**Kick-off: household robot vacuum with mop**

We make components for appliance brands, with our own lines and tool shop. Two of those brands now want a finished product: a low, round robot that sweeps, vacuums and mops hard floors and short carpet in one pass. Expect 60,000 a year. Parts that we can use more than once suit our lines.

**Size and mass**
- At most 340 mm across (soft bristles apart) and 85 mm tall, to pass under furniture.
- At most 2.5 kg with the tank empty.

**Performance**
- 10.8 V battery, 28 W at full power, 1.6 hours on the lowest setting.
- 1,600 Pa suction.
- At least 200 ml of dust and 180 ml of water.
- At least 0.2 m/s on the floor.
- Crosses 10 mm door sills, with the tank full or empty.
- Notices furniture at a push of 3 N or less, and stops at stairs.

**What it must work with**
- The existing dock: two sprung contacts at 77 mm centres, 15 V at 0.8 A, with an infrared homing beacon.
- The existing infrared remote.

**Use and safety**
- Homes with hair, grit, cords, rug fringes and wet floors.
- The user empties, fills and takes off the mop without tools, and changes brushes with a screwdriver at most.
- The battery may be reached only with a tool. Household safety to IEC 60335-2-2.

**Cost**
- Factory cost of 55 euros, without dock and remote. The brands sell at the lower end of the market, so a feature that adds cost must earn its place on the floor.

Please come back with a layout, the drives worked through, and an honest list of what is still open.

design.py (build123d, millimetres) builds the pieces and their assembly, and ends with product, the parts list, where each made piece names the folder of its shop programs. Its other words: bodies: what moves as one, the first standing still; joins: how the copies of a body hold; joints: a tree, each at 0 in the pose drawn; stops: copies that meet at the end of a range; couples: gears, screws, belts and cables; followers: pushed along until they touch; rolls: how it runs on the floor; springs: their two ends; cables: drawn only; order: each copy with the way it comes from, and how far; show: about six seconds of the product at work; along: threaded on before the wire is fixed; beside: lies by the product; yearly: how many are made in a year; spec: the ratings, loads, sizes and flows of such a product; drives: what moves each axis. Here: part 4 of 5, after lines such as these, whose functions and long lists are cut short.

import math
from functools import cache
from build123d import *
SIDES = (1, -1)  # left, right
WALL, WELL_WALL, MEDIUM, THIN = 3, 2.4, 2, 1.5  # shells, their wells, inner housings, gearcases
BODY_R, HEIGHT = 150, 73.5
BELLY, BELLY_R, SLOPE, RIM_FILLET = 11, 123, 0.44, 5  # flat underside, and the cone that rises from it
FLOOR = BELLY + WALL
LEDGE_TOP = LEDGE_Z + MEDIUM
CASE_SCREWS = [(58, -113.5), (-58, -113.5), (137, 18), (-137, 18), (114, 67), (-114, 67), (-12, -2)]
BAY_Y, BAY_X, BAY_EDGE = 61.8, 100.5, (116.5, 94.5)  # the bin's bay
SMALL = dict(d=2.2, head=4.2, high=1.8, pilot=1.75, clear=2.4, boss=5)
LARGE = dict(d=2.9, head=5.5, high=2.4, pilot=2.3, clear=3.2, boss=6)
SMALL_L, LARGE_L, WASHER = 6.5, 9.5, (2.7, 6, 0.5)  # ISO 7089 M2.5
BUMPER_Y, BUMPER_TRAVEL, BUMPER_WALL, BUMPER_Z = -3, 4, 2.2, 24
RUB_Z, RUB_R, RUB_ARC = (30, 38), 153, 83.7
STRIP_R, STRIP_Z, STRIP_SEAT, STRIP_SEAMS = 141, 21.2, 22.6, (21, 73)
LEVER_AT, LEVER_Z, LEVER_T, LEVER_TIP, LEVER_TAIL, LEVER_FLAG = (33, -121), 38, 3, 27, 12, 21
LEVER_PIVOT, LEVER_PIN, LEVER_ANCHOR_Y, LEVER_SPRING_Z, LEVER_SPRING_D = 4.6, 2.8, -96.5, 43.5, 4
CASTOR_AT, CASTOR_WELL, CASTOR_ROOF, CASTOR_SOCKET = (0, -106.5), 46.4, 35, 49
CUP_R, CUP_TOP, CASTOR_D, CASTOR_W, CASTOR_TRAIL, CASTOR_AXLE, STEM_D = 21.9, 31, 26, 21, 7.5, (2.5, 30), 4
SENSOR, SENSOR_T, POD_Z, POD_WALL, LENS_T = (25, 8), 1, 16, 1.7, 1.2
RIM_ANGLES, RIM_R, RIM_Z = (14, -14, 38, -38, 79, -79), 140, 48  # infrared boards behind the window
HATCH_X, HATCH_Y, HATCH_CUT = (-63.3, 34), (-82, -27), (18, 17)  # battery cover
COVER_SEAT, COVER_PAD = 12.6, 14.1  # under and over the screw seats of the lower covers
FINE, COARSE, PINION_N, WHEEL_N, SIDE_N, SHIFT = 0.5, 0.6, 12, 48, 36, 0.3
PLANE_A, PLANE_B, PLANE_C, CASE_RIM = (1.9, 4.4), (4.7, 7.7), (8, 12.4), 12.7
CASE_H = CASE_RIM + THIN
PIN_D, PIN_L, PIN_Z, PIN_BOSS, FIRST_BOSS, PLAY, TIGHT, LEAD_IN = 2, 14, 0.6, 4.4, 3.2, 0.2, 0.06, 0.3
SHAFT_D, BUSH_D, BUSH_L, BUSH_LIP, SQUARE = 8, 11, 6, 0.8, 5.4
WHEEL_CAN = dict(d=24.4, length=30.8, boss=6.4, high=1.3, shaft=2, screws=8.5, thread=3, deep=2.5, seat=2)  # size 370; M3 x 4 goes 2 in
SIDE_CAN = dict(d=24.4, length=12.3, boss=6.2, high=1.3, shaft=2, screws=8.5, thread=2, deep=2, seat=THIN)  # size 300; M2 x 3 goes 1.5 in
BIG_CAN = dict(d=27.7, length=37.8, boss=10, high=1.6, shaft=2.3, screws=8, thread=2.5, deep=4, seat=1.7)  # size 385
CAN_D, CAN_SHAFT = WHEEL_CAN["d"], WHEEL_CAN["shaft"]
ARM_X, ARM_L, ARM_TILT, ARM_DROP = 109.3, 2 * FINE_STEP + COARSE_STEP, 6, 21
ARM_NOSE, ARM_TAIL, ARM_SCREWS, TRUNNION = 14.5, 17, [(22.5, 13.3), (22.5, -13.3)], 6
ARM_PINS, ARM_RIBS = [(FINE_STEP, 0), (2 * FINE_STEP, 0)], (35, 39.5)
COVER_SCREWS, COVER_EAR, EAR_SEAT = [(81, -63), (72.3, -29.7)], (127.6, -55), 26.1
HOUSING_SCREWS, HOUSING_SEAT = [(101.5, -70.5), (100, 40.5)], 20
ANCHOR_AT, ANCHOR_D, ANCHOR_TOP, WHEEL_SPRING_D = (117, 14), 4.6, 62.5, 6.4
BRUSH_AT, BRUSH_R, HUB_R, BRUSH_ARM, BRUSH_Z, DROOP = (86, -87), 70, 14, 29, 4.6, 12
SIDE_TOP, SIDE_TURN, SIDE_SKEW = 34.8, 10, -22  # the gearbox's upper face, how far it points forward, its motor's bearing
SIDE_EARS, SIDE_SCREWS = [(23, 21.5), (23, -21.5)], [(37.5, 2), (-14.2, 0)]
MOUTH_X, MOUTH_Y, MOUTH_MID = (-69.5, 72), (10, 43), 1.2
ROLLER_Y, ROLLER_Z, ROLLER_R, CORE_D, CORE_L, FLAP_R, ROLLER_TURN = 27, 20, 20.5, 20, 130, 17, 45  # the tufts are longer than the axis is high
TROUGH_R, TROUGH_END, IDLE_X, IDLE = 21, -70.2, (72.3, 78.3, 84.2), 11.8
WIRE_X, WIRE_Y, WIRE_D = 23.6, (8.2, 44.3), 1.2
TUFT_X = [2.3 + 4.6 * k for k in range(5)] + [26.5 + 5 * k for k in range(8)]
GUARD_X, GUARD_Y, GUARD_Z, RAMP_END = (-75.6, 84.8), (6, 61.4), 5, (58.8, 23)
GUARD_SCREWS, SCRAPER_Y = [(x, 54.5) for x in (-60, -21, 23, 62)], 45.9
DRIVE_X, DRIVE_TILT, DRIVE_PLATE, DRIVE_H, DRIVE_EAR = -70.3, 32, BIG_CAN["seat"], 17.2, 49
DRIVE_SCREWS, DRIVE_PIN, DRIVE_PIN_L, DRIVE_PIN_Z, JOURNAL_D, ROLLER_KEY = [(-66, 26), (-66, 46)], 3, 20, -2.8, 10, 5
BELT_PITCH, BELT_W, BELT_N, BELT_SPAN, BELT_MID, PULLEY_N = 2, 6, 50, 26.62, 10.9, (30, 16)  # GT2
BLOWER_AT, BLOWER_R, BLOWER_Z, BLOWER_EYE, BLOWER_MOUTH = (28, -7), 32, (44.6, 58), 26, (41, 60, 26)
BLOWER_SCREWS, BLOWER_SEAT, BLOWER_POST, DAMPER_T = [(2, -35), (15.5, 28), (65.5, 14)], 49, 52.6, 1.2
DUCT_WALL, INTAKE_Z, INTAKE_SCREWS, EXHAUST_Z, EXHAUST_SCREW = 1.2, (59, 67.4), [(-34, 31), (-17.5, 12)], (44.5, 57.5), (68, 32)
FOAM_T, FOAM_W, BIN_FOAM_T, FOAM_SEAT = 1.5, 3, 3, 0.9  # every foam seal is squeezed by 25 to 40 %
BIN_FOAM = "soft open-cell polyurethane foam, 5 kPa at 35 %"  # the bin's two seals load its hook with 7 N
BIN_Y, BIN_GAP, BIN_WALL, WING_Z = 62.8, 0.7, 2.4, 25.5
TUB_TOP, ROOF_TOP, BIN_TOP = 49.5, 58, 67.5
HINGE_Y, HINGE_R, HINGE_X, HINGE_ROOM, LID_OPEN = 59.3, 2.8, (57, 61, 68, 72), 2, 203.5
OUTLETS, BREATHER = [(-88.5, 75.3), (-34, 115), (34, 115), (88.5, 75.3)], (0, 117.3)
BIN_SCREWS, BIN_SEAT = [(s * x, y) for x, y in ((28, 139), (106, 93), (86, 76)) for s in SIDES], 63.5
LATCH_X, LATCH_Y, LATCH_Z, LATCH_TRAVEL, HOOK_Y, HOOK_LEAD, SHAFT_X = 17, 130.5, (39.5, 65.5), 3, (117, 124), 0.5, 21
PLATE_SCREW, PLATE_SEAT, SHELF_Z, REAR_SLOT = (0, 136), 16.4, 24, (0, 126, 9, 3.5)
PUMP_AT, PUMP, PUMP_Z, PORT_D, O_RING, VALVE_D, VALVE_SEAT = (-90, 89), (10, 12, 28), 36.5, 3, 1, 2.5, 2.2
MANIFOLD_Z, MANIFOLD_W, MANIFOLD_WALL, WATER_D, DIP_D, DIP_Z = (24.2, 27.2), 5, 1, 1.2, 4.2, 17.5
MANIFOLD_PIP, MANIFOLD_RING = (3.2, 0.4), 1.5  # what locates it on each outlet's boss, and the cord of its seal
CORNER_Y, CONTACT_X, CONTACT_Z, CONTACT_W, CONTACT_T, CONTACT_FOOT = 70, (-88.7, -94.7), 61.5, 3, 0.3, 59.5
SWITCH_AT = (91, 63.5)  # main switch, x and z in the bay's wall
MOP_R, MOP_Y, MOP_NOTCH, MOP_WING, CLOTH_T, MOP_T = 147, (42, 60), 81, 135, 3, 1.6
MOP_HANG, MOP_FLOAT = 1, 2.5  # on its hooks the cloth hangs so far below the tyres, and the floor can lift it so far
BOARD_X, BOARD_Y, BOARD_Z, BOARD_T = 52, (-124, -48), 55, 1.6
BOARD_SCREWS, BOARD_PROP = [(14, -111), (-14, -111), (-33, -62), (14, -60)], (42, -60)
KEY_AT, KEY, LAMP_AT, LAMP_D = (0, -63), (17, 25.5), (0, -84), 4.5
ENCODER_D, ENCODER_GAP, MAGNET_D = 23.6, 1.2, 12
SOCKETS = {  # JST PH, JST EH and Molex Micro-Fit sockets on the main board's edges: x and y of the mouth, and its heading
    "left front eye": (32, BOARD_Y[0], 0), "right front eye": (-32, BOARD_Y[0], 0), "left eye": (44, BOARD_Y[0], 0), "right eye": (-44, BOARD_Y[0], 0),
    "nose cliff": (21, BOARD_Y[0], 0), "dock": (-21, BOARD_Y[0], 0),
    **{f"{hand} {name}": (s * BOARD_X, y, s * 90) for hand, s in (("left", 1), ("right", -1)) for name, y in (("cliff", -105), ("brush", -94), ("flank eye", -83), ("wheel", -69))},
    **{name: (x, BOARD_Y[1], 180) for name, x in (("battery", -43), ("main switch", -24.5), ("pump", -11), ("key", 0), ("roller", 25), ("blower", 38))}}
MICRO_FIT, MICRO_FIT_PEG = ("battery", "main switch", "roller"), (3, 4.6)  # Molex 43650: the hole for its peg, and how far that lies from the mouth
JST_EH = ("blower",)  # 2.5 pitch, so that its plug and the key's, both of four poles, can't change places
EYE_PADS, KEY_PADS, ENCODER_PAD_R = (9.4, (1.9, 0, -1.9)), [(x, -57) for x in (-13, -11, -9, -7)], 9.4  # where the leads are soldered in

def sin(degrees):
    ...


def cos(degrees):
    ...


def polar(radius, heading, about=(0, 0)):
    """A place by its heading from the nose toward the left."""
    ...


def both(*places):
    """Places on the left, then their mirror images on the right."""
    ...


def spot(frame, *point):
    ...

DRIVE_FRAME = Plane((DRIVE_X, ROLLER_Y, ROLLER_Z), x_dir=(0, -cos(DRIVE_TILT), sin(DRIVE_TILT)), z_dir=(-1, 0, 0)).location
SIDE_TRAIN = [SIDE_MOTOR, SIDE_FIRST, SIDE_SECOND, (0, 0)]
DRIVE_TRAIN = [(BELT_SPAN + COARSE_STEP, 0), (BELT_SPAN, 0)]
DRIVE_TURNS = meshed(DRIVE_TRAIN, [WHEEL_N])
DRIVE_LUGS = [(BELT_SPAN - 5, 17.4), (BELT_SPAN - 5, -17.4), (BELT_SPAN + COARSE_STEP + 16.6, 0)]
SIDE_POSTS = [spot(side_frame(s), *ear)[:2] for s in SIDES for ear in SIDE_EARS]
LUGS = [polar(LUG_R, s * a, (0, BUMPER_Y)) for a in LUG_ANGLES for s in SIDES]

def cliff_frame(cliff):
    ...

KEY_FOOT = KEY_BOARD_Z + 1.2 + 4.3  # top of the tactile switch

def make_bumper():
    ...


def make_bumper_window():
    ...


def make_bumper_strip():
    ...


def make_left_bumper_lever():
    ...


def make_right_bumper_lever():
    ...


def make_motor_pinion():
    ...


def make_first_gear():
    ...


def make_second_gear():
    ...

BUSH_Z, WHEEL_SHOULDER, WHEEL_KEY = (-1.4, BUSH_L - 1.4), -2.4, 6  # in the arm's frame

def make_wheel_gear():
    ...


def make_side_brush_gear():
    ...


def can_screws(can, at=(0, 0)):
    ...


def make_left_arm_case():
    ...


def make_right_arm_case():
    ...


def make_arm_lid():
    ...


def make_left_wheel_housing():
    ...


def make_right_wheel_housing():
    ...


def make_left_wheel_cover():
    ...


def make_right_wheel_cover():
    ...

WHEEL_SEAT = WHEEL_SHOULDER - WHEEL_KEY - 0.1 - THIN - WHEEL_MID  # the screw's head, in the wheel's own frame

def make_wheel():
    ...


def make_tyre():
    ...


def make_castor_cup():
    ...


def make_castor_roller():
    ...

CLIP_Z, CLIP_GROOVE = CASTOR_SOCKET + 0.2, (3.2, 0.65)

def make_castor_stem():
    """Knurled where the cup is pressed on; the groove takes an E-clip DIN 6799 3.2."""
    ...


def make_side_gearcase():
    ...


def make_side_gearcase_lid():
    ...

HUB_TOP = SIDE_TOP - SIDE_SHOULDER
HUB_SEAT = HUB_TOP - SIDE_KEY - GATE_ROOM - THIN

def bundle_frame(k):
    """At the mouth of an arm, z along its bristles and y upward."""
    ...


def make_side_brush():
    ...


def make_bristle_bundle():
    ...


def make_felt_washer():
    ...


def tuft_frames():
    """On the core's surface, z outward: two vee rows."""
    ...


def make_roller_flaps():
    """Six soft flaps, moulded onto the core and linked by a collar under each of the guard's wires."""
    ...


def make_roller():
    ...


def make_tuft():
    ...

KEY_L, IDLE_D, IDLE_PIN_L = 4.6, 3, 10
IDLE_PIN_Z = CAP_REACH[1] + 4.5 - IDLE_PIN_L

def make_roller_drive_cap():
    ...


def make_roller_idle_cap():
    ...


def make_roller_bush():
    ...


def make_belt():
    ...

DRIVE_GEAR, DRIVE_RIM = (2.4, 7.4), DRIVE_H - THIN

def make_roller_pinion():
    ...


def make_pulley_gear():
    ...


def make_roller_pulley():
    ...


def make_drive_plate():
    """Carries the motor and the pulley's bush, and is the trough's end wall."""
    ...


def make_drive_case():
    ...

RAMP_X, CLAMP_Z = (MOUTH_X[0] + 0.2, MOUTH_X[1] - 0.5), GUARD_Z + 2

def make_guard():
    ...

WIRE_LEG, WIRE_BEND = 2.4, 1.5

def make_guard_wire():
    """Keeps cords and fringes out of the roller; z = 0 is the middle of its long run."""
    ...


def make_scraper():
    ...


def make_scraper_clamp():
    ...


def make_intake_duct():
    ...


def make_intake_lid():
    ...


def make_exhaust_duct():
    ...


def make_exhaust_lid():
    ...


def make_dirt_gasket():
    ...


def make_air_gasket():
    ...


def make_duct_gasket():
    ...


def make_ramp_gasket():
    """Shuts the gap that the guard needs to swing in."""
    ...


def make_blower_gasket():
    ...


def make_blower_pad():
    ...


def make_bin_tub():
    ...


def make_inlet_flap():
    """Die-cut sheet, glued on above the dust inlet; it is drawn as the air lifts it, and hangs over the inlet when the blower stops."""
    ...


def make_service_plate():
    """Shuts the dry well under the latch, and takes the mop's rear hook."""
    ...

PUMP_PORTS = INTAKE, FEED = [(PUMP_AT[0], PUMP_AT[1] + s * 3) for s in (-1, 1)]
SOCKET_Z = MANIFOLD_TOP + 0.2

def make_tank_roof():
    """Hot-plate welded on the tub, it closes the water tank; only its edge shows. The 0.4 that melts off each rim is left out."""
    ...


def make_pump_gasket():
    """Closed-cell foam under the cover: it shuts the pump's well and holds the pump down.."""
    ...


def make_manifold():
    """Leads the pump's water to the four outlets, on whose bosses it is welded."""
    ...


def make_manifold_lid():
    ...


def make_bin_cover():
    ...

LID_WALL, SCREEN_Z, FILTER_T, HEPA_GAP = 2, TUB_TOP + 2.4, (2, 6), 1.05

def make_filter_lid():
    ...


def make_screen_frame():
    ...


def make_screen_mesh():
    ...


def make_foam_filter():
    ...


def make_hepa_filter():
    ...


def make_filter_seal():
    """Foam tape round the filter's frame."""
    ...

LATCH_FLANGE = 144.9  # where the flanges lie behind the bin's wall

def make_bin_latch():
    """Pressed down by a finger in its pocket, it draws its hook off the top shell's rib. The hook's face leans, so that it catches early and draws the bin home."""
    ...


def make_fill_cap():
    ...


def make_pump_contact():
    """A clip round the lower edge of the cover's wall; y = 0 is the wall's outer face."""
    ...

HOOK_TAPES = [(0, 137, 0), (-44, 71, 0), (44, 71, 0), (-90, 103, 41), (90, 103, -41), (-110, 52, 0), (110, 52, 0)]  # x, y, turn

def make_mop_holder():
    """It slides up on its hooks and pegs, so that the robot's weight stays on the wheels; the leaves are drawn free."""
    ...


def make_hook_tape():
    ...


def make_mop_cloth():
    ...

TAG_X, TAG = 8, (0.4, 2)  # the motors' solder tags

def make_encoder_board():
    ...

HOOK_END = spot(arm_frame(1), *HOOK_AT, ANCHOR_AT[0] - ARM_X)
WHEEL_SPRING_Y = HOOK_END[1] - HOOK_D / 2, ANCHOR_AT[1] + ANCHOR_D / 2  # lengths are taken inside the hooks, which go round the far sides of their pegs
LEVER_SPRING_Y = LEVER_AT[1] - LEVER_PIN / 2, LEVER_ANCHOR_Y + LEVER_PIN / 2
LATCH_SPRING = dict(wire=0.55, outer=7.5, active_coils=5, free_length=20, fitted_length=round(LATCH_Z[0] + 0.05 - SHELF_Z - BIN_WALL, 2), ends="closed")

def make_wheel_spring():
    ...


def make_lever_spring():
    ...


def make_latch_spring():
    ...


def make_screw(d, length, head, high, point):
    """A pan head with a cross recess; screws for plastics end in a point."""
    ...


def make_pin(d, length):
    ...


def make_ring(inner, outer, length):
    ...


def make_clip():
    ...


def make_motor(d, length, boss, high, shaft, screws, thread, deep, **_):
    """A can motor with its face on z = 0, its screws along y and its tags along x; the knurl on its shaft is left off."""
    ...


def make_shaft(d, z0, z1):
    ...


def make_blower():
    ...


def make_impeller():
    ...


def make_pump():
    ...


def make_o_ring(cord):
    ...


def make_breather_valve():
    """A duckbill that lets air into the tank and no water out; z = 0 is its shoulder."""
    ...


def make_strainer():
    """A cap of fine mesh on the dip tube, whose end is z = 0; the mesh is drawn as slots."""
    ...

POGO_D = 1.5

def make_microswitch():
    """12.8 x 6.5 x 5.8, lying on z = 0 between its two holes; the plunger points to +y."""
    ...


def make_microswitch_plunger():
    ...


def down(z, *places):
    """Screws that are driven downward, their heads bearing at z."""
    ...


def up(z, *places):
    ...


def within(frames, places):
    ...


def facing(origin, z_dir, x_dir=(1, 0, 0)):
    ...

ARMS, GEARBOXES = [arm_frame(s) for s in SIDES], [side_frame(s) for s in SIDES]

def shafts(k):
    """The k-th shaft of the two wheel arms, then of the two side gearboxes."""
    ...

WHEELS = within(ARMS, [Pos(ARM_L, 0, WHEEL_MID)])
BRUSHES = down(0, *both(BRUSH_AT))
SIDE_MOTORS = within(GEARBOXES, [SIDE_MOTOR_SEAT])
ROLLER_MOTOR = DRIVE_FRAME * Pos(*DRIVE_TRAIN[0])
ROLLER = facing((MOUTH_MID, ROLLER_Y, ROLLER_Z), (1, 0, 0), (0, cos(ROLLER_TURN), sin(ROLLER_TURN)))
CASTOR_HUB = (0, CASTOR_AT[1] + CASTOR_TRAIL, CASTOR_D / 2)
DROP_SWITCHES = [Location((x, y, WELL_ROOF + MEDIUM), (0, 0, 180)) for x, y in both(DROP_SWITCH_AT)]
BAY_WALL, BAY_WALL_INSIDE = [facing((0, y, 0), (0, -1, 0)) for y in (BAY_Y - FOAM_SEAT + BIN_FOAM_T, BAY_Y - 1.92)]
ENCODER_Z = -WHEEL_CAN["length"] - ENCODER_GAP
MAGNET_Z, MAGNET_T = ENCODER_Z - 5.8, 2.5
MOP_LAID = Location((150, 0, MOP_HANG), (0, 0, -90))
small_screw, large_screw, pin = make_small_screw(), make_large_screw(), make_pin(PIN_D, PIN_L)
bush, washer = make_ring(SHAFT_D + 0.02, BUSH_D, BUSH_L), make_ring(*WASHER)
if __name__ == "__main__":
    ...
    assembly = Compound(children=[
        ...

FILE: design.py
        *[facing((x, 0, CONTACT_Z), (0, 1, 0)) * make_shaft(POGO_D, BAY_Y - 6, CORNER_Y - CONTACT_T) for x in CONTACT_X],  # Contact pin

        Location() * make_bumper(),  # Bumper-1
        Location() * make_bumper_window(),  # Bumper window-1
        Location() * make_bumper_strip(),  # Bumper strip-1
        *[place * small_screw for place in up(STRIP_SEAT, *LUGS)],  # Bumper screw
        Pos(*LEVER_AT, LEVER_Z) * make_left_bumper_lever(),  # Left bumper lever-1
        Pos(-LEVER_AT[0], LEVER_AT[1], LEVER_Z) * make_right_bumper_lever(),  # Right bumper lever-1
        *[place * washer for place in down(LEVER_Z + LEVER_T + 0.3, *both(LEVER_AT))],  # Lever washer
        *[place * small_screw for place in down(LEVER_Z + LEVER_T + 0.3 + WASHER[2], *both(LEVER_AT))],  # Lever screw
        *[facing((s * (LEVER_AT[0] - LEVER_TAIL), LEVER_SPRING_Y[0], LEVER_SPRING_Z), (0, 1, 0)) * make_lever_spring() for s in SIDES],  # Lever spring

        Pos(*CASTOR_AT) * make_castor_cup(),  # Castor cup-1
        Pos(*CASTOR_AT) * make_castor_stem(),  # Castor stem-1
        Pos(*CASTOR_AT, CLIP_Z + 0.02) * make_clip(),  # Castor clip-1
        facing(CASTOR_HUB, (1, 0, 0), (0, 1, 0)) * make_castor_roller(),  # Castor roller-1
        facing(CASTOR_HUB, (1, 0, 0), (0, 1, 0)) * Pos(0, 0, -CASTOR_AXLE[1] / 2) * make_pin(*CASTOR_AXLE),  # Castor axle-1

        Location() * make_left_wheel_housing(),  # Left wheel housing-1
        Location() * make_right_wheel_housing(),  # Right wheel housing-1
        *[place * small_screw for place in down(HOUSING_SEAT + MEDIUM, *both(*HOUSING_SCREWS))],  # Housing screw
        Location() * make_left_wheel_cover(),  # Left wheel cover-1
        Location() * make_right_wheel_cover(),  # Right wheel cover-1
        *[place * small_screw for place in up(COVER_SEAT, *both(*COVER_SCREWS)) + up(EAR_SEAT, *both(COVER_EAR))],  # Wheel cover screw
        ARMS[0] * make_left_arm_case(),  # Left arm case-1
        ARMS[1] * make_right_arm_case(),  # Right arm case-1
        *[arm * make_arm_lid() for arm in ARMS],  # Arm lid
        *[place * small_screw for place in within(ARMS, down(CASE_H, *ARM_SCREWS))],  # Arm screw
        *[place * pin for place in within(ARMS, down(PIN_Z, *ARM_PINS))],  # Arm pin
        *[place * bush for place in within(ARMS, down(BUSH_Z[0], (ARM_L, 0)))],  # Wheel bush
        *[arm * make_motor(**WHEEL_CAN) for arm in ARMS],  # Wheel motor
        *[arm * make_shaft(CAN_SHAFT, MAGNET_Z, PLANE_A[1]) for arm in ARMS],  # Wheel motor shaft
        *[place * make_encoder_board() for place in within(ARMS, up(ENCODER_Z, (0, 0)))],  # Encoder board
        *[arm * Pos(0, 0, MAGNET_Z) * make_ring(CAN_SHAFT + 0.04, MAGNET_D, MAGNET_T) for arm in ARMS],  # Encoder magnet
        *[place * make_screw(3, 4, 5.6, 2.4, 0.5) for place in within(ARMS, down(WHEEL_CAN["seat"], *can_screws(WHEEL_CAN)))],  # Wheel motor screw
        *[place * make_screw(2, 3, 4, 1.6, 0.4) for place in within(SIDE_MOTORS, down(SIDE_CAN["seat"], *can_screws(SIDE_CAN)))],  # Motor screw
        *[shaft * make_motor_pinion() for shaft in shafts(0)],  # Motor pinion
        *[shaft * make_first_gear() for shaft in shafts(1)],  # First gear
        *[shaft * make_second_gear() for shaft in shafts(2)],  # Second gear
        *[shaft * make_wheel_gear() for shaft in shafts(3)[:2]],  # Wheel gear
        *[wheel * make_wheel() for wheel in WHEELS],  # Wheel
        *[wheel * make_tyre() for wheel in WHEELS],  # Tyre
        *[place * large_screw for place in within(WHEELS, up(WHEEL_SEAT, (0, 0)))],  # Wheel screw
        *[facing((s * ANCHOR_AT[0], WHEEL_SPRING_Y[0], HOOK_END[2]), (0, 1, 0)) * make_wheel_spring() for s in SIDES],  # Wheel spring
        *[place * washer for place in down(ANCHOR_TOP, *both(ANCHOR_AT))],  # Anchor washer
        *[place * small_screw for place in down(ANCHOR_TOP + WASHER[2], *both(ANCHOR_AT))],  # Anchor screw
        *[place * make_microswitch() for place in DROP_SWITCHES],  # Drop switch
        *[place * make_microswitch_plunger() for place in DROP_SWITCHES],  # Drop switch plunger

        *[box * make_side_gearcase() for box in GEARBOXES],  # Side gearcase
        *[box * make_side_gearcase_lid() for box in GEARBOXES],  # Side gearcase lid
        *[place * small_screw for place in within(GEARBOXES, down(CASE_H, *SIDE_SCREWS))],  # Gearcase screw
        *[place * small_screw for place in down(SIDE_TOP, *SIDE_POSTS)],  # Gearcase fixing screw
        *[place * pin for place in within(GEARBOXES, down(PIN_Z, *SIDE_TRAIN[1:]))],  # Gearcase pin
        *[box * Pos(0, 0, CASE_RIM) * bush for box in GEARBOXES],  # Side brush bush
        *[place * make_motor(**SIDE_CAN) for place in SIDE_MOTORS],  # Side motor
        *[place * make_shaft(SIDE_CAN["shaft"], -SIDE_CAN["length"], PLANE_A[1]) for place in SIDE_MOTORS],  # Side motor shaft
        *[box * Rot(0, 0, s * SIDE_TURN) * make_side_brush_gear() for box, s in zip(GEARBOXES, SIDES)],  # Side brush gear
        *[brush * Pos(0, 0, HUB_TOP) * make_felt_washer() for brush in BRUSHES],  # Felt washer
        *[brush * make_side_brush() for brush in BRUSHES],  # Side brush
        *[brush * bundle_frame(k) * make_bristle_bundle() for brush in BRUSHES for k in range(3)],  # Bristle bundle
        *[place * large_screw for place in up(HUB_SEAT, *both(BRUSH_AT))],  # Side brush screw

        DRIVE_FRAME * make_drive_plate(),  # Drive plate-1
        DRIVE_FRAME * make_drive_case(),  # Drive case-1
        *[place * small_screw for place in within([DRIVE_FRAME], up(0, *DRIVE_LUGS))],  # Drive case screw
        *[place * small_screw for place in down(DRIVE_EAR + MEDIUM, *DRIVE_SCREWS)],  # Drive fixing screw
        DRIVE_FRAME * Pos(0, 0, BUSH_LIP) * make_ring(JOURNAL_D + 0.02, JOURNAL_D + 3, BUSH_L),  # Pulley bush-1
        DRIVE_FRAME * Pos(*DRIVE_TRAIN[1], DRIVE_PIN_Z) * make_pin(DRIVE_PIN, DRIVE_PIN_L),  # Drive pin-1
        ROLLER_MOTOR * make_motor(**BIG_CAN),  # Roller motor-1
        ROLLER_MOTOR * make_shaft(BIG_CAN["shaft"], -BIG_CAN["length"], DRIVE_GEAR[1] + 1),  # Roller motor shaft-1
        *[place * make_screw(2.5, 5, 5, 2.1, 0.5) for place in within([ROLLER_MOTOR], down(DRIVE_PLATE, *can_screws(BIG_CAN)))],  # Roller motor screw
        ROLLER_MOTOR * Rot(0, 0, DRIVE_TURNS[0]) * make_roller_pinion(),  # Roller pinion-1
        DRIVE_FRAME * Pos(*DRIVE_TRAIN[1]) * make_pulley_gear(),  # Pulley gear-1
        DRIVE_FRAME * make_roller_pulley(),  # Roller pulley-1
        DRIVE_FRAME * make_belt(),  # Belt-1
        ROLLER * make_roller(),  # Roller-1
        ROLLER * make_roller_flaps(),  # Roller flaps-1
        *[ROLLER * frame * make_tuft() for frame in tuft_frames()],  # Tuft
        ROLLER * up(-CORE_L / 2, (0, 0))[0] * make_roller_drive_cap(),  # Roller drive cap-1
        ROLLER * Pos(0, 0, CORE_L / 2) * make_roller_idle_cap(),  # Roller idle cap-1
        ROLLER * Pos(0, 0, CORE_L / 2 + IDLE_PIN_Z) * make_pin(IDLE_D + 0.04, IDLE_PIN_L),  # Roller pin-1
        facing((IDLE_X[0], ROLLER_Y, ROLLER_Z), (1, 0, 0), (0, 1, 0)) * make_roller_bush(),  # Roller bush-1
        Location() * make_guard(),  # Guard-1
        *[Pos(MOUTH_MID + s * WIRE_X, 0, GUARD_Z - WIRE_BEND) * make_guard_wire() for s in SIDES],  # Guard wire
        Location() * make_scraper(),  # Scraper-1
        Location() * make_scraper_clamp(),  # Scraper clamp-1
        *[place * small_screw for place in up(CLAMP_Z, *GUARD_SCREWS)],  # Scraper screw

        *[place * make_blower_pad() for z in (BLOWER_SEAT - 0.1, BLOWER_POST - 1.1) for place in down(z, *BLOWER_SCREWS)],  # Blower pad
        Location() * make_blower(),  # Blower-1
        Pos(*BLOWER_AT) * make_impeller(),  # Blower impeller-1
        *[place * washer for place in down(BLOWER_POST, *BLOWER_SCREWS)],  # Blower washer
        *[place * small_screw for place in down(BLOWER_POST + WASHER[2], *BLOWER_SCREWS)],  # Blower screw
        Pos(*BLOWER_AT, BLOWER_Z[1]) * make_blower_gasket(),  # Blower gasket-1
        Location() * make_intake_duct(),  # Intake duct-1
        Location() * make_intake_lid(),  # Intake lid-1
        Location() * make_exhaust_duct(),  # Exhaust duct-1
        Location() * make_exhaust_lid(),  # Exhaust lid-1
        *[place * small_screw for place in down(INTAKE_Z[0] + THIN, *INTAKE_SCREWS) + down(EXHAUST_Z[1] + DUCT_WALL, EXHAUST_SCREW)],  # Duct screw
        BAY_WALL * make_dirt_gasket(),  # Dirt gasket-1
        BAY_WALL * make_air_gasket(),  # Air gasket-1
        BAY_WALL_INSIDE * make_duct_gasket(),  # Duct gasket-1
        BAY_WALL_INSIDE * make_ramp_gasket(),  # Ramp gasket-1

        Location() * make_bin_tub(),  # Bin tub-1
        Location() * make_inlet_flap(),  # Inlet flap-1
        Location() * make_tank_roof(),  # Tank roof-1
        Location() * make_bin_cover(),  # Bin cover-1
        *[place * small_screw for place in down(BIN_SEAT, *BIN_SCREWS)],  # Bin screw
        Location() * make_service_plate(),  # Service plate-1
        up(PLATE_SEAT, PLATE_SCREW)[0] * make_ring(3.2, 7, 0.5),  # Service plate washer-1
        up(PLATE_SEAT - 0.5, PLATE_SCREW)[0] * large_screw,  # Service plate screw-1
        Location() * make_bin_latch(),  # Bin latch-1
        Pos(*PLATE_SCREW, SHELF_Z + BIN_WALL) * make_latch_spring(),  # Latch spring-1
        Location() * make_fill_cap(),  # Fill cap-1
        Location() * make_pump(),  # Pump-1
        *[place * make_o_ring(O_RING) for place in down(PUMP_Z - 0.9 * O_RING, *PUMP_PORTS)],  # Pump seal
        Pos(*FEED, SOCKET_Z + 0.9 * MANIFOLD_RING) * make_o_ring(MANIFOLD_RING),  # Manifold seal-1
        Pos(0, 0, LATCH_Z[1] - FOAM_T) * make_pump_gasket(),  # Pump gasket-1
        Pos(*INTAKE, DIP_Z) * make_strainer(),  # Strainer-1
        Location() * make_manifold(),  # Manifold-1
        Location() * make_manifold_lid(),  # Manifold lid-1
        Pos(*BREATHER, FLOOR + 4) * make_breather_valve(),  # Breather valve-1
        *[Pos(x, CORNER_Y, CONTACT_FOOT) * make_pump_contact() for x in CONTACT_X],  # Pump contact
        Location() * make_filter_lid(),  # Filter lid-1
        *[facing((s * (HINGE_X[0] + 0.5), HINGE_Y, TUB_TOP), (s, 0, 0), (0, 1, 0)) * make_pin(PIN_D + 0.04, PIN_L) for s in SIDES],  # Hinge pin
        Location() * make_hepa_filter(),  # HEPA filter-1
        Location() * make_filter_seal(),  # Filter seal-1
        Pos(0, 0, SCREEN_Z) * make_foam_filter(),  # Foam filter-1
        Location() * make_screen_mesh(),  # Screen mesh-1
        Location() * make_screen_frame(),  # Screen frame-1

        MOP_LAID * Pos(0, 0, -MOP_HANG) * make_mop_cloth(),  # Mop cloth-1
        MOP_LAID * make_mop_holder(),  # Mop holder-1
        *[MOP_LAID * Location((x, y, CLOTH_T - MOP_HANG), (0, 0, turn)) * make_hook_tape() for x, y, turn in HOOK_TAPES],  # Hook tape
    ])


# The product

def copies(name, *numbers):
    return [f"{name}-{n}" for n in numbers]


def first(name, count):
    return copies(name, *range(1, count + 1))


def share(name, count, k):
    """The k-th set of so many copies."""
    return copies(name, *range(count * (k - 1) + 1, count * k + 1))


def made(name, material, finish, **more):
    return {name: {"folder": name.lower().replace(" ", "_"), "material": material, "finish": finish, **more}}


def bought(title, *names, **more):
    return {name: {"bought": title, **more} for name in names}


def motor(name, title, grams, can, pitch):
    holes = [{"male": False, "d": can["thread"], "pitch": pitch, "from": [*at, 0], "to": [*at, -can["deep"]]} for at in can_screws(can)]
    return (bought(title, name, finish="zinc steel", material="steel", grams=grams, threads=holes)
            | bought(title, name + " shaft", finish="steel", material="steel"))


GREY, BLACK, ORANGE, WHITE = "#3c3c3e plastic", "#19191b plastic", "#f07818 plastic", "white plastic"
POM, HANDS, TUFTS = "acetal (POM)", ((1, "left", 1), (2, "right", -1)), 4 * len(TUFT_X)
PIECES = {}

for material, finish, names in (
        ("ABS", GREY, ["Chassis", "Battery cover", "Left wheel cover", "Right wheel cover", "Bin tub", "Service plate", "Scraper clamp", "Guard", "Mop holder", "Tank roof", "Bin cover", "Screen frame"]),
        ("ABS", BLACK, ["Top shell", "Bumper", "Bumper strip", "Left wheel housing", "Right wheel housing", "Wheel", "Intake duct", "Intake lid", "Exhaust duct", "Exhaust lid", "Filter lid", "Sensor hood"]),
        ("ABS", WHITE, ["Manifold", "Manifold lid"]), ("mild steel S235", "zinc steel", ["Nose weight"]),
        ("PC", "#2b2b2d plastic", ["Top disc"]), ("ABS", "#2b2b2d plastic", ["Button"]), ("ABS", ORANGE, ["Bin latch"]),
        ("PC", "#0e0e10 plastic", ["Bumper window"]), ("PC", "#505053 plastic", ["Cliff lens"]), ("PC", "clear", ["Light guide"]),
        (POM, WHITE, ["Motor pinion", "First gear", "Second gear", "Wheel gear", "Side brush gear", "Roller pinion", "Pulley gear", "Roller pulley"]),
        (POM, BLACK, ["Left bumper lever", "Right bumper lever", "Castor cup", "Roller bush", "Left arm case", "Right arm case", "Arm lid", "Side gearcase", "Side gearcase lid",
                      "Drive plate", "Drive case"]), ("PA6", BLACK, ["Castor roller"]),
        ("PP", ORANGE, ["Roller", "Roller drive cap", "Roller idle cap"]), ("TPE", "#f07818 rubber", ["Roller flaps"]), ("TPU", "#19191b rubber", ["Side brush"]),
        ("TPE", "#454547 rubber", ["Tyre", "Scraper"]), ("silicone", "black rubber", ["Fill cap"]),
        ("foam", "black " + BIN_FOAM, ["Dirt gasket", "Air gasket"]), ("foam", "black foam", ["Duct gasket", "Ramp gasket", "Blower gasket", "Pump gasket", "Foam filter"]),
        ("rubber", "black rubber", ["Blower pad", "Inlet flap"]),
        ("felt", "grey felt", ["Felt washer"]), ("fabric", "#8d9096 fabric", ["Mop cloth"]),
        ("cold-heading steel C10C", "zinc steel", ["Castor stem"]), ("stainless steel 304", "stainless steel", ["Guard wire"]),
        ("spring steel", "steel", ["Wheel spring", "Lever spring"]), ("stainless steel 304", "stainless steel", ["Latch spring"]), ("brass C260", "nickel", ["Pump contact"]),
        ("FR4", "green", ["Main board", "Button board", "Encoder board"])):
    for name in names:
        PIECES |= made(name, material, finish)
PIECES |= made("Charging pad", "brass C260", "nickel", set=True)
for name in ("Cliff sensor board", "Rim sensor board"):
    PIECES |= made(name, "FR4", "green", folder="sensor_board")
for more in (
        bought(f"TAPPING {LARGE['d']}x{LARGE_L}", "Case screw", "Wheel screw", "Side brush screw", "Service plate screw", "Weight screw", finish="zinc steel"),
        bought(f"TAPPING {SMALL['d']}x{SMALL_L}", "Button board screw", "Main board screw", "Battery cover screw", "Bumper screw", "Housing screw", "Wheel cover screw", "Arm screw",
               "Gearcase screw", "Gearcase fixing screw", "Drive case screw", "Drive fixing screw", "Scraper screw", "Blower screw", "Duct screw", "Bin screw", "Anchor screw", "Lever screw", finish="blackened steel"),
        bought("ISO7045 M3x4", "Wheel motor screw"), bought("ISO7045 M2x3", "Motor screw"), bought("ISO7045 M2.5x5", "Roller motor screw"),  # all with a locking patch
        bought("DIN6799 3.2", "Castor clip"), bought("ISO7089 M3", "Service plate washer"), bought("ISO7089 M2.5", "Anchor washer", "Lever washer", "Blower washer"),
        bought(f"ISO2338 {PIN_D}x{PIN_L}", "Arm pin", "Gearcase pin"),
        bought(f"half-knurled stainless pin {IDLE_D} x {IDLE_PIN_L}", "Roller pin", finish="stainless steel", material="stainless steel 304"),
        bought(f"knurled stainless pin {PIN_D} x {PIN_L}", "Hinge pin", finish="stainless steel", material="stainless steel 304"),
        bought(f"ISO2338 {DRIVE_PIN}x{DRIVE_PIN_L}", "Drive pin"), bought("ISO2338 %gx%g" % CASTOR_AXLE, "Castor axle"),
        bought(f"sintered bronze bush {SHAFT_D} x {BUSH_D} x {BUSH_L}", "Wheel bush", "Side brush bush", finish="bronze", material="sintered bronze", grams=1.8),
        bought(f"sintered bronze bush {JOURNAL_D} x {JOURNAL_D + 3} x {BUSH_L}", "Pulley bush", finish="bronze", material="sintered bronze", grams=2.2),
        motor("Wheel motor", "brushed DC motor 370, 12 V 0.3 A, 5600 rpm, knurled shaft and rear shaft", 52, WHEEL_CAN, 0.5),
        motor("Side motor", "brushed DC motor 300, 12 V 0.12 A, 8500 rpm, knurled shaft", 22, SIDE_CAN, 0.4),
        motor("Roller motor", "brushed DC motor 385, 12 V 0.9 A, 9500 rpm, knurled shaft", 75, BIG_CAN, 0.45),
        bought("ferrite ring magnet 12 x 2 x 2.5, 8 poles", "Encoder magnet", finish="dark grey", material="ferrite", grams=1.2),
        bought(f"timing belt GT2, {BELT_W} wide, endless, {BELT_N} teeth", "Belt", finish="black rubber", material="rubber", grams=0.8),
        bought("brushless fan motor in its scroll, 10.8 V 14 W, 1600 Pa, with driver and tachometer", "Blower", finish=BLACK, material="PBT-GF30", grams=82),
        bought("brushless fan motor in its scroll, 10.8 V 14 W, 1600 Pa, with driver and tachometer", "Blower impeller", finish=WHITE, material="PBT-GF30", grams=22),
        bought("Li-ion battery pack 3S 18650, 10.8 V 2600 mAh, with protection board and thermistor", "Battery", finish="blue plastic", material="PVC", grams=150),
        bought("wire-to-wire connector, 3 poles, 7 A, keyed and latched", "Battery plug", finish=WHITE, material="PA6", grams=1),
        bought(f"ORING {PORT_D}x{O_RING}", "Pump seal"), bought(f"ORING {PORT_D}x{MANIFOLD_RING}", "Manifold seal"),
        bought("push-on intake strainer 4 mm, 100 mesh", "Strainer", finish="stainless steel", material="stainless steel 304", grams=0.1),
        bought("silicone duckbill check valve 2.5 mm", "Breather valve", finish="white rubber", material="silicone"),
        bought(f"self-adhesive foam tape 5 x {FOAM_T}", "Filter seal", finish="black foam", material="foam"),
        bought("micro diaphragm water pump 12 V 0.9 W with check valve", "Pump", finish=WHITE, material="POM", grams=12),
        bought("snap-in spring contact block, 2 pogo pins of 1.5 mm stroke, 1 A", "Contact block", finish=BLACK, material="PBT", grams=1),
        bought("snap-in spring contact block, 2 pogo pins of 1.5 mm stroke, 1 A", "Contact pin", finish="brass", material="brass"),
        bought("snap-in slide switch 30 V 6 A", "Main switch", "Main switch knob", finish=BLACK, material="PBT"),
        bought("subminiature microswitch 30 V 0.1 A, sprung plunger, switches at 0.8 of 2 mm", "Drop switch", "Drop switch plunger", finish=BLACK, material="PBT"),
        bought("tactile switch 6 x 6 x 4.3, 1.6 N", "Key switch", "Key switch plunger", finish=BLACK, material="PBT"),
        bought("slot photo interrupter ITR9608", "Light barrier", finish=BLACK, material="PBT", grams=0.6),
        bought("nylon bristle tuft 0.15, folded round its anchor", "Tuft", finish="black plastic", material="nylon bristle", grams=0.05, flexible=True),
        bought("nylon bristle bundle 0.2, folded round its anchor", "Bristle bundle", finish="#77787a plastic", material="nylon bristle", grams=0.2, flexible=True),
        bought("pleated HEPA filter 122 x 41 x 6", "HEPA filter", finish="white paper", material="paper", grams=9),
        bought("woven polyester screen mesh, 80 per inch", "Screen mesh", finish="grey fabric", material="PET", grams=0.4),
        bought("self-adhesive hook tape 38 x 13", "Hook tape", finish="black fabric", material="nylon", grams=0.2)):
    PIECES |= more


def joined(how, base, *others):
    return [[other, base, how] for other in others]


def hinge(name, on, at, axis, **more):
    return {"name": name, "type": "hinge", "on": on, "moves": name, "at": list(at), "axis": list(axis), **more}


def slide(name, on, at, axis, travel, **more):
    return {**hinge(name, on, at, axis, **more), "type": "slide", "range": [0, travel]}


def mesh(follows, drive, ratio, *between):
    return {"follows": follows, "drive": drive, "ratio": ratio, "between": list(between)}


def put(way, travel, *names, **more):
    return {"put": list(names), "from": list(way), "travel": travel, **more}


def group(name, base, *steps):
    return {"group": name, "steps": [{"put": [base]}, *steps]}


X, Y, Z = (1, 0, 0), (0, 1, 0), (0, 0, 1)
ABOVE, BELOW, BEHIND, AHEAD, LEFT, RIGHT = Z, (0, 0, -1), Y, (0, -1, 0), X, (-1, 0, 0)
BIN_PULL = 150
BODIES = {
    "body": [],
    "roller": ["Roller-1", "Roller flaps-1", "Roller drive cap-1", "Roller idle cap-1", "Roller pin-1", "Roller pulley-1", *first("Tuft", TUFTS)],
    "pulley gear": ["Pulley gear-1"], "roller rotor": ["Roller motor shaft-1", "Roller pinion-1"], "blower": ["Blower impeller-1"],
    "castor": ["Castor cup-1", "Castor stem-1", "Castor clip-1", "Castor axle-1"], "castor roller": ["Castor roller-1"],
    "bumper": ["Bumper-1", "Bumper window-1", "Bumper strip-1", *first("Bumper screw", len(LUGS))],
    "button": ["Button-1"], "key": ["Key switch plunger-1"], "main switch": ["Main switch knob-1"],
    "bin": ["Bin tub-1", "Tank roof-1", "Bin cover-1", "Service plate-1", "Service plate washer-1", "Service plate screw-1", "Latch spring-1", "Fill cap-1", "Pump-1",
            *first("Bin screw", len(BIN_SCREWS)), *first("Pump contact", 2), *first("Hinge pin", 2), *first("Pump seal", 2), "Breather valve-1",
            "Pump gasket-1", "Strainer-1", "Manifold-1", "Manifold lid-1", "Manifold seal-1", "Inlet flap-1"],
    "latch": ["Bin latch-1"], "filter lid": ["Filter lid-1", "HEPA filter-1", "Filter seal-1", "Foam filter-1", "Screen mesh-1", "Screen frame-1"]}
JOINS = [
    *joined("glue", "Chassis-1", *first("Cliff lens", 3), *first("Cliff sensor board", 3), *first("Rim sensor board", len(RIM_ANGLES)), "Dirt gasket-1", "Air gasket-1", "Duct gasket-1", "Ramp gasket-1"),
    *joined("stake", "Chassis-1", *first("Charging pad", 2)),
    *joined("snap", "Chassis-1", "Main switch-1", "Contact block-1", "Guard-1"),
    *joined("press", "Contact block-1", *first("Contact pin", 2)),
    *joined("glue", "Top shell-1", "Top disc-1", "Light guide-1"), ["Key switch-1", "Button board-1", "solder"],
    *joined("solder", "Main board-1", *first("Light barrier", 2)), ["Bumper window-1", "Bumper-1", "glue"],
    ["Castor stem-1", "Castor cup-1", "press"], ["Castor axle-1", "Castor cup-1", "snap"], ["Castor clip-1", "Castor stem-1", "snap"],
    *joined("press", "Drive plate-1", "Pulley bush-1", "Drive pin-1"), ["Drive pin-1", "Drive case-1", "press"], ["Roller pinion-1", "Roller motor shaft-1", "press"],
    *joined("weld", "Roller-1", "Roller drive cap-1", "Roller idle cap-1"), ["Roller pin-1", "Roller idle cap-1", "press"], ["Roller flaps-1", "Roller-1", "overmould"],
    *[[f"Sensor hood-{k + 1}", f"Rim sensor board-{k + 1}", "glue"] for k in range(len(RIM_ANGLES))],
    *joined("press", "Roller-1", *first("Tuft", TUFTS)),  # a wire anchor in each tuft bites into the hole's wall
    *joined("glue", "Guard-1", *first("Guard wire", 2)),
    ["Blower gasket-1", "Blower-1", "glue"], ["Intake lid-1", "Intake duct-1", "weld"], ["Exhaust lid-1", "Exhaust duct-1", "weld"],
    *joined("weld", "Manifold-1", "Manifold lid-1", "Bin tub-1"), ["Strainer-1", "Tank roof-1", "press"], ["Pump gasket-1", "Bin cover-1", "glue"],
    ["Tank roof-1", "Bin tub-1", "weld"], ["Inlet flap-1", "Bin tub-1", "glue"], ["Fill cap-1", "Tank roof-1", "press"], *joined("press", "Bin tub-1", "Breather valve-1", *first("Hinge pin", 2)),
    ["Screen frame-1", "Filter lid-1", "snap"], ["Screen mesh-1", "Screen frame-1", "glue"], ["Filter seal-1", "HEPA filter-1", "glue"],
    *joined("glue", "Mop holder-1", *first("Hook tape", len(HOOK_TAPES))),
    *joined("rests", "Mop cloth-1", *first("Hook tape", len(HOOK_TAPES)))]  # the hooks cling to the cloth's loops
JOINTS = [
    hinge("roller", "body", ROLLER.position, X), hinge("pulley gear", "body", spot(DRIVE_FRAME, *DRIVE_TRAIN[1]), X), hinge("roller rotor", "body", ROLLER_MOTOR.position, X),
    hinge("blower", "body", (*BLOWER_AT, BLOWER_Z[0]), Z),
    hinge("castor", "body", (*CASTOR_AT, CASTOR_ROOF), Z), hinge("castor roller", "castor", CASTOR_HUB, X),
    slide("bumper", "body", (0, BUMPER_Y - BODY_R, RUB_Z[0]), BEHIND, BUMPER_TRAVEL),  # hit on one side, it also gives sideways in its slots and trips that lever alone
    slide("button", "body", (*KEY_AT, HEIGHT), BELOW, 0.25), slide("key", "body", (*KEY_AT, KEY_FOOT), BELOW, 0.25),
    slide("main switch", "body", (SWITCH_AT[0], BAY_Y, SWITCH_AT[1]), X, 3),
    slide("bin", "body", (0, BIN_Y, WING_Z), BEHIND, BIN_PULL, comes_out=True, after={"latch": LATCH_TRAVEL}, holds_by=["Bin latch-1", "Top shell-1"]),
    slide("latch", "bin", (0, LATCH_FLANGE, LATCH_Z[0]), BELOW, LATCH_TRAVEL),
    hinge("filter lid", "bin", (0, HINGE_Y, TUB_TOP), X, range=[0, LID_OPEN], after={"latch": LATCH_TRAVEL, "bin": BIN_PULL}, holds_by=["Filter lid-1", "Bin cover-1"])]
STOPS = [{"joint": "bumper", "at": at, "between": ["Bumper-1", "Chassis-1"]} for at in (0, BUMPER_TRAVEL)] + [
    {"joint": "latch", "at": LATCH_TRAVEL, "between": ["Bin latch-1", "Bin tub-1"]}, {"joint": "filter lid", "at": LID_OPEN, "between": ["Filter lid-1", "Bin tub-1"]}]
COUPLES = [{"follows": "pulley gear", "drive": "roller", "between": ["Pulley gear-1", "Roller pulley-1"], "belt": "Belt-1"},
           mesh("roller rotor", "pulley gear", -WHEEL_N / PINION_N, "Roller pinion-1", "Pulley gear-1")]
FOLLOWERS = [{"joint": "key", "between": ["Key switch plunger-1", "Button-1"], "toward": -1}]
SPRINGS = [{"copy": "Latch spring-1", "from": ["bin", [*PLATE_SCREW, SHELF_Z + BIN_WALL]], "to": ["latch", [*PLATE_SCREW, SHELF_Z + BIN_WALL + LATCH_SPRING["fitted_length"]]]}]
DRIVES = [{"joint": "roller", "by": ["Roller motor-1", "Roller motor shaft-1"], "rated": 0.05, "peak": 0.2, "speed": 6400},
          {"joint": "blower", "by": ["Blower-1", "Blower impeller-1"], "rated": 0.005, "peak": 0.01, "speed": 108000}]
MODULES, GEARCASES = [], []
for k, hand, s in HANDS:
    case, housing, lever = f"{hand.title()} arm case-1", f"{hand.title()} wheel housing-1", f"{hand.title()} bumper lever-1"
    arm, wheel, brush, outward, inward = f"{hand} arm", f"{hand} wheel", f"{hand} brush", (s, 0, 0), (-s, 0, 0)
    BODIES |= {arm: [case, f"Arm lid-{k}", f"Wheel bush-{k}", f"Wheel motor-{k}", f"Encoder board-{k}", *share("Arm screw", 2, k), *share("Arm pin", 2, k), *share("Wheel motor screw", 2, k)],
               wheel: [f"Wheel gear-{k}", f"Wheel-{k}", f"Tyre-{k}", f"Wheel screw-{k}"],
               brush: [f"Side brush gear-{k}", f"Side brush-{k}", f"Side brush screw-{k}", *share("Bristle bundle", 3, k)],
               f"{hand} lever": [lever], f"{hand} drop switch": [f"Drop switch plunger-{k}"]}
    JOINTS += [hinge(arm, "body", ARMS[k - 1].position, RIGHT, range=[0, ARM_DROP], lifted=True), hinge(wheel, arm, WHEELS[k - 1].position, X),
               hinge(brush, "body", (s * BRUSH_AT[0], BRUSH_AT[1], HUB_TOP), (0, 0, -s)),
               hinge(f"{hand} lever", "body", (s * LEVER_AT[0], LEVER_AT[1], LEVER_Z), (0, 0, s), range=[0, 9]),
               slide(f"{hand} drop switch", "body", spot(DROP_SWITCHES[k - 1], -1.5, 5, 2.9), BEHIND, 2)]
    for output, on, n, axis, gear, count, shaft in ((wheel, arm, k, X, f"Wheel gear-{k}", WHEEL_N, f"Wheel motor shaft-{k}"), (brush, "body", k + 2, (0, 0, -s), f"Side brush gear-{k}", SIDE_N, f"Side motor shaft-{k}")):
        rotor, one, two = f"{output} rotor", f"{output} first gear", f"{output} second gear"
        BODIES |= {rotor: [shaft, f"Motor pinion-{n}"], one: [f"First gear-{n}"], two: [f"Second gear-{n}"]}
        JOINTS += [hinge(name, on, shafts(stage)[n - 1].position, axis) for stage, name in enumerate((rotor, one, two))]
        JOINS += [[f"Motor pinion-{n}", shaft, "press"]]
        COUPLES += [mesh(two, output, -count / PINION_N, f"Second gear-{n}", gear), mesh(one, two, -WHEEL_N / PINION_N, f"First gear-{n}", f"Second gear-{n}"),
                    mesh(rotor, one, -WHEEL_N / PINION_N, f"Motor pinion-{n}", f"First gear-{n}")]
    BODIES[f"{wheel} rotor"] += [f"Encoder magnet-{k}"]
    JOINS += [*joined("press", case, f"Wheel bush-{k}", *share("Arm pin", 2, k)), [f"Encoder board-{k}", f"Wheel motor-{k}", "solder"], [f"Encoder magnet-{k}", f"Wheel motor shaft-{k}", "glue"],
              [f"Tyre-{k}", f"Wheel-{k}", "press"],  # stretched onto the keyed rim by 2.4 %
              *joined("press", f"Side gearcase-{k}", *share("Gearcase pin", 3, k)), [f"Side brush bush-{k}", f"Side gearcase lid-{k}", "press"],
              *joined("press", f"Side brush-{k}", *share("Bristle bundle", 3, k))]  # anchored like the roller's tufts
    STOPS += [{"joint": arm, "at": 0, "between": [f"Arm lid-{k}", housing]}, {"joint": arm, "at": ARM_DROP, "between": [case, housing]}]
    FOLLOWERS += [{"joint": f"{hand} lever", "between": [lever, "Bumper-1"], "toward": -1}, {"joint": f"{hand} drop switch", "between": [f"Drop switch plunger-{k}", case], "toward": -1}]
    SPRINGS += [{"copy": f"Wheel spring-{k}", "from": [arm, [s * ANCHOR_AT[0], WHEEL_SPRING_Y[0], HOOK_END[2]]], "to": ["body", [s * ANCHOR_AT[0], WHEEL_SPRING_Y[1], HOOK_END[2]]]},
                {"copy": f"Lever spring-{k}", "from": [f"{hand} lever", [s * (LEVER_AT[0] - LEVER_TAIL), LEVER_SPRING_Y[0], LEVER_SPRING_Z]],
                 "to": ["body", [s * (LEVER_AT[0] - LEVER_TAIL), LEVER_SPRING_Y[1], LEVER_SPRING_Z]]}]
    DRIVES += [{"joint": wheel, "by": [f"Wheel motor-{k}", f"Wheel motor shaft-{k}"], "rated": 0.12, "peak": 0.5, "speed": 450},
               {"joint": brush, "by": [f"Side motor-{k}", f"Side motor shaft-{k}"], "rated": 0.025, "peak": 0.12, "speed": 900}]
    MODULES += [
        group(wheel, f"Wheel-{k}", put(inward, 20, f"Tyre-{k}")),
        group(arm, case, put(outward, 20, f"Wheel bush-{k}", *share("Arm pin", 2, k)), put(inward, 30, f"Wheel motor-{k}", f"Wheel motor shaft-{k}"),
              put(outward, 20, f"Motor pinion-{k}", *share("Wheel motor screw", 2, k)), put(inward, 10, f"Encoder board-{k}"), put(inward, 10, f"Encoder magnet-{k}"),
              *[put(outward, 30, f"{name}-{k}") for name in ("First gear", "Second gear", "Wheel gear", "Arm lid")], put(outward, 15, *share("Arm screw", 2, k)),
              put(inward, 50, f"@{wheel}"), put(inward, 20, f"Wheel screw-{k}")),
        put(ABOVE, 70, housing), put(ABOVE, 60, f"Drop switch-{k}", f"Drop switch plunger-{k}"), put(ABOVE, 60, *share("Housing screw", 2, k)),
        put(BELOW, 75, f"@{arm}"), put(BELOW, 40, f"{hand.title()} wheel cover-1"), put(BELOW, 30, *share("Wheel cover screw", 2, k), f"Wheel cover screw-{k + 4}"),
        put(ABOVE, 20, f"Wheel spring-{k}"), put(ABOVE, 20, f"Anchor washer-{k}"), put(ABOVE, 20, f"Anchor screw-{k}")]
    GEARCASES += [
        group(f"{hand} gearcase lid", f"Side gearcase lid-{k}", put(ABOVE, 10, f"Side brush bush-{k}")),
        group(f"{hand} gearcase", f"Side gearcase-{k}", put(BELOW, 20, *share("Gearcase pin", 3, k)), put(ABOVE, 10, f"Side motor-{k}", f"Side motor shaft-{k}"),
              put(BELOW, 20, f"Motor pinion-{k + 2}", *share("Motor screw", 2, k)), put(BELOW, 20, f"First gear-{k + 2}"), put(BELOW, 20, f"Second gear-{k + 2}"),
              put(BELOW, 20, f"Side brush gear-{k}"), put(BELOW, 30, f"@{hand} gearcase lid"), put(BELOW, 20, *share("Gearcase screw", len(SIDE_SCREWS), k))),
        put(ABOVE, 70, f"@{hand} gearcase"), put(ABOVE, 40, *share("Gearcase fixing screw", 2, k)),
        group(brush, f"Side brush-{k}", *[put(Vector(spot(bundle_frame(j), 0, 0, 1)) - bundle_frame(j).position, 10, f"Bristle bundle-{3 * k + j - 2}") for j in range(3)])]

ORDER = [
    {"put": ["Chassis-1"]},
    put(BELOW, 20, *first("Charging pad", 2), *first("Cliff lens", 3)), put(ABOVE, 50, *first("Cliff sensor board", 3)),
    put(BEHIND, 20, "Contact block-1", *first("Contact pin", 2)), put(BEHIND, 20, "Dirt gasket-1", "Air gasket-1"), put(AHEAD, 20, "Duct gasket-1", "Ramp gasket-1"),
    group("castor", "Castor cup-1", put(ABOVE, 15, "Castor stem-1")),
    group("castor roller", "Castor roller-1", put(LEFT, 30, "Castor axle-1")),
    put(BELOW, 45, "@castor"), put(RIGHT, 8, "Castor clip-1"), put(BELOW, 30, "@castor roller"),
    put(ABOVE, 40, *first("Nose weight", 2)), put(ABOVE, 30, *first("Weight screw", 2)),
    *GEARCASES,
    group("roller drive", "Drive plate-1", put(RIGHT, 20, "Pulley bush-1", "Drive pin-1"), put(LEFT, 15, "Roller motor-1", "Roller motor shaft-1"),
          put(RIGHT, 20, "Roller pinion-1", *first("Roller motor screw", 2)), put(RIGHT, 20, "Pulley gear-1"), put(RIGHT, 20, "Belt-1"),
          put(RIGHT, 20, "Roller pulley-1"), put(RIGHT, 20, "Drive case-1"), put(LEFT, 15, *first("Drive case screw", len(DRIVE_LUGS)))),
    put(ABOVE, 70, "@roller drive"), put(ABOVE, 30, *first("Drive fixing screw", 2)),
    *MODULES,
    put(ABOVE, 30, *first("Blower pad", 3)), put(ABOVE, 45, "Blower-1", "Blower impeller-1"), put(ABOVE, 30, "Blower gasket-1", *share("Blower pad", 3, 2)),
    put(ABOVE, 30, *first("Blower washer", 3)), put(ABOVE, 30, *first("Blower screw", 3)),
    group("exhaust", "Exhaust duct-1", put(ABOVE, 10, "Exhaust lid-1")), put(ABOVE, 30, "@exhaust"), put(BEHIND, 20, "Main switch-1", "Main switch knob-1"),
    group("intake", "Intake duct-1", put(ABOVE, 10, "Intake lid-1")), put(ABOVE, 20, "@intake"), put(ABOVE, 20, *first("Duct screw", 3)),
    put(ABOVE, 40, "Left bumper lever-1", "Right bumper lever-1"), put(ABOVE, 30, *first("Lever washer", 2), *first("Lever spring", 2)), put(ABOVE, 30, *first("Lever screw", 2)),
    *[group(f"rim sensor {k + 1}", f"Rim sensor board-{k + 1}", put((*polar(1, heading), 0), 5, f"Sensor hood-{k + 1}")) for k, heading in enumerate(RIM_ANGLES)],
    put(ABOVE, 30, *[f"@rim sensor {k + 1}" for k in range(len(RIM_ANGLES))]),
    group("main board", "Main board-1", put(BELOW, 10, *first("Light barrier", 2))), put(ABOVE, 30, "@main board"), put(ABOVE, 20, *first("Main board screw", len(BOARD_SCREWS))),
    group("screen", "Screen frame-1", put(ABOVE, 5, "Screen mesh-1")),
    group("filter", "HEPA filter-1", put(BELOW, 10, "Filter seal-1")),
    group("filter lid", "Filter lid-1", put(BELOW, 20, "@filter"), put(BELOW, 20, "Foam filter-1"), put(BELOW, 20, "@screen")),
    group("bin cover", "Bin cover-1", put(BELOW, 10, *first("Pump contact", 2), "Pump gasket-1")),
    group("manifold", "Manifold-1", put(ABOVE, 10, "Manifold lid-1")),
    group("tank roof", "Tank roof-1", put(BELOW, 20, "Strainer-1", "Manifold seal-1")),
    group("bin", "Bin tub-1", put(BELOW, 20, "Service plate-1"), put(BELOW, 20, "Service plate washer-1"), put(BELOW, 20, "Service plate screw-1"), put(ABOVE, 40, "Breather valve-1"), {"put": ["Inlet flap-1"], "path": [[0, 5, 0], [0, 0, 40]]},
          put(ABOVE, 30, "@manifold"), put(ABOVE, 40, "@tank roof"), put(ABOVE, 35, *first("Pump seal", 2)), put(ABOVE, 45, "Pump-1", "Latch spring-1"),
          put(ABOVE, 35, "Bin latch-1"), put(ABOVE, 20, "@bin cover"), put(ABOVE, 15, "Fill cap-1", *first("Bin screw", len(BIN_SCREWS))),
          {"put": ["@filter lid"], "path": [[0, -0.7, 0], [0, 0, 30]]}, put(LEFT, 20, "Hinge pin-1"), put(RIGHT, 20, "Hinge pin-2")),
    put(BEHIND, BIN_PULL, "@bin"),  # on the line it goes in last, its hook ducking under the top shell's rib
    group("button board", "Button board-1", put(ABOVE, 10, "Key switch-1", "Key switch plunger-1")),
    group("top", "Top shell-1", put(BELOW, 50, "Light guide-1", "Button-1"), put(BELOW, 50, "@button board"), put(BELOW, 40, *first("Button board screw", 2)), put(ABOVE, 10, "Top disc-1")),
    put(ABOVE, 50, "@top"), put(BELOW, 45, *first("Case screw", len(CASE_SCREWS))),
    group("bumper", "Bumper-1", put(AHEAD, 30, "Bumper window-1")), put(ABOVE, 55, "@bumper"), put(BELOW, 25, "Bumper strip-1"), put(BELOW, 25, *first("Bumper screw", len(LUGS))),
    put(BELOW, 30, "Battery plug-1"), put(BELOW, 50, "Battery-1"),
    put((0, -cos(20), -sin(20)), 30, "Battery cover-1", turn={"at": [0, HATCH_Y[1], BELLY], "axis": list(X), "angle": 20}), put(BELOW, 15, *first("Battery cover screw", 2)),
    group("roller", "Roller-1", put(RIGHT, CORE_L, "Roller flaps-1"), put(RIGHT, 10, "Roller drive cap-1"), put(LEFT, 10, "Roller idle cap-1"), put(LEFT, 10, "Roller pin-1"),
          *[put(Vector(spot(ROLLER * frame, 0, 0, 1)) - (ROLLER * frame).position, 12, f"Tuft-{n + 1}") for n, frame in enumerate(tuft_frames())], put(LEFT, 10, "Roller bush-1")),
    {"put": ["@roller"], "path": [[KEY_L - 0.1, 0, 0], [0, 0, -45]]},
    group("guard", "Guard-1", put(BELOW, 10, *first("Guard wire", 2), "Scraper-1"), put(BELOW, 10, "Scraper clamp-1"), put(BELOW, 10, *first("Scraper screw", len(GUARD_SCREWS)))),
    put((0, 1, -0.8), 30, "@guard", turn={"at": [0, 0.6, FLOOR], "axis": list(RIGHT), "angle": 25}),
    put(BELOW, 20, *first("Felt washer", 2)), put(BELOW, 20, "@left brush", "@right brush"), put(BELOW, 15, *first("Side brush screw", 2)),
    group("mop", "Mop holder-1", put(BELOW, 5, *first("Hook tape", len(HOOK_TAPES)))), put(ABOVE, 10, "Mop cloth-1"), put(ABOVE, 10, "@mop")]


def lead(d, colour, leaving, arriving, *points, body="body", start=None):
    """A cable through these points; only its first may lie on another body."""
    ways = [leaving, *[Vector(b) - Vector(a) for a, b in zip(points, points[2:])], arriving]
    bodies = [start or body] + [body] * len(points)
    return {"d": d, "finish": colour + " rubber", "through": [[b, [round(c, 1) for c in p], [round(c, 2) for c in Vector(w).normalized()]] for b, p, w in zip(bodies, points, ways)]}


def harness(socket, d, leaving, ends, *points, start=None, pins=None, poles=None, colours=("red", "black", "yellow", "white", "blue")):
    """A wire from each terminal, side by side into a socket of the main board: to its pins in their order, or to the named ones of its poles."""
    x, y, heading = SOCKETS[socket]
    pitch = -3 if socket in MICRO_FIT else -2.5 if socket in JST_EH else 2  # Micro-Fit and EH count from the other end than PH
    places = [pitch * (pin - ((poles or len(ends)) + 1) / 2) for pin in pins or range(1, len(ends) + 1)]
    steps = [sorted(places).index(place) - (len(ends) - 1) / 2 for place in places]
    return [lead(d, colour, leaving, (*polar(-1, heading), 0), end, *[Vector(p) + Vector(0.6, 0.6, 0.6) * d * step for p in points],
                 (*polar(place, heading + 90, polar(-2, heading, (x, y))), BOARD_Z + BOARD_T + 2.4), start=start) for step, place, colour, end in zip(steps, places, colours, ends)]


def cliff_pads(cliff):
    """The board lies face down."""
    return [spot(cliff_frame(cliff), EYE_PADS[0], -y, LEDGE_TOP + SENSOR_T) for y in EYE_PADS[1]]


def tags(frame, length):
    """A motor's marked tag, then the other; with plus on the first, its shaft turns anticlockwise, seen on its end."""
    return [spot(frame, s * TAG_X, 0, -length - 2.5) for s in SIDES]


# Rails   PACK 10.8 V: battery (own protection board and thermistor) -> its 7 A plug -> Micro-Fit -> 5 A slow fuse; PACK -> main switch -> shunt, which gives the controller the robot's draw -> VBAT
#         DRIVES, 3.1 A with every motor at rated current, which the controller cuts to 2.6 A (28 W) by slowing the roller; 5.8 A for the 0.2 s that a jam takes to be cut: from VBAT by an IRF7404, which the key switches off without the controller
#         3.3 V, 0.1 A and pulses of 0.4 A: AP63203 step-down from VBAT or from DOCK, for the controller, key, lamp, buzzer, Hall switches and infrared sensors
#         DOCK 15 V, 0.8 A: charging pads -> "dock" -> MAX1873 charger, 12.6 V and 0.74 A -> PACK
# Wheels  0.3 A: a DRV8870 each, which limits to 0.6 A and so spares the teeth; the "wheel" lead carries the motor on pins 1 and 2 and the Hall switch on 3 (3.3 V), 4 (ground) and 5; the drop switch joins its plug on 4 and 6
# Side brushes 0.12 A (0.6 A stalled; a shunt and a PTC each), roller 0.9 A (3 A stalled; a shunt), pump 0.07 A: an AO3400A and a diode each, by "brush", "roller" and "pump"
# Blower  1.3 A from DRIVES into its own driver, with speed and tachometer wires: "blower", a JST EH for 3 A
# Inputs  three cliff and six rim sensors by "cliff" and "eye", the start and stop key by "key", the bin by "pump"; the bumper's light barriers and the homing receivers sit on the board. No brakes.
POLES = (-2.5, 0, 2.5)
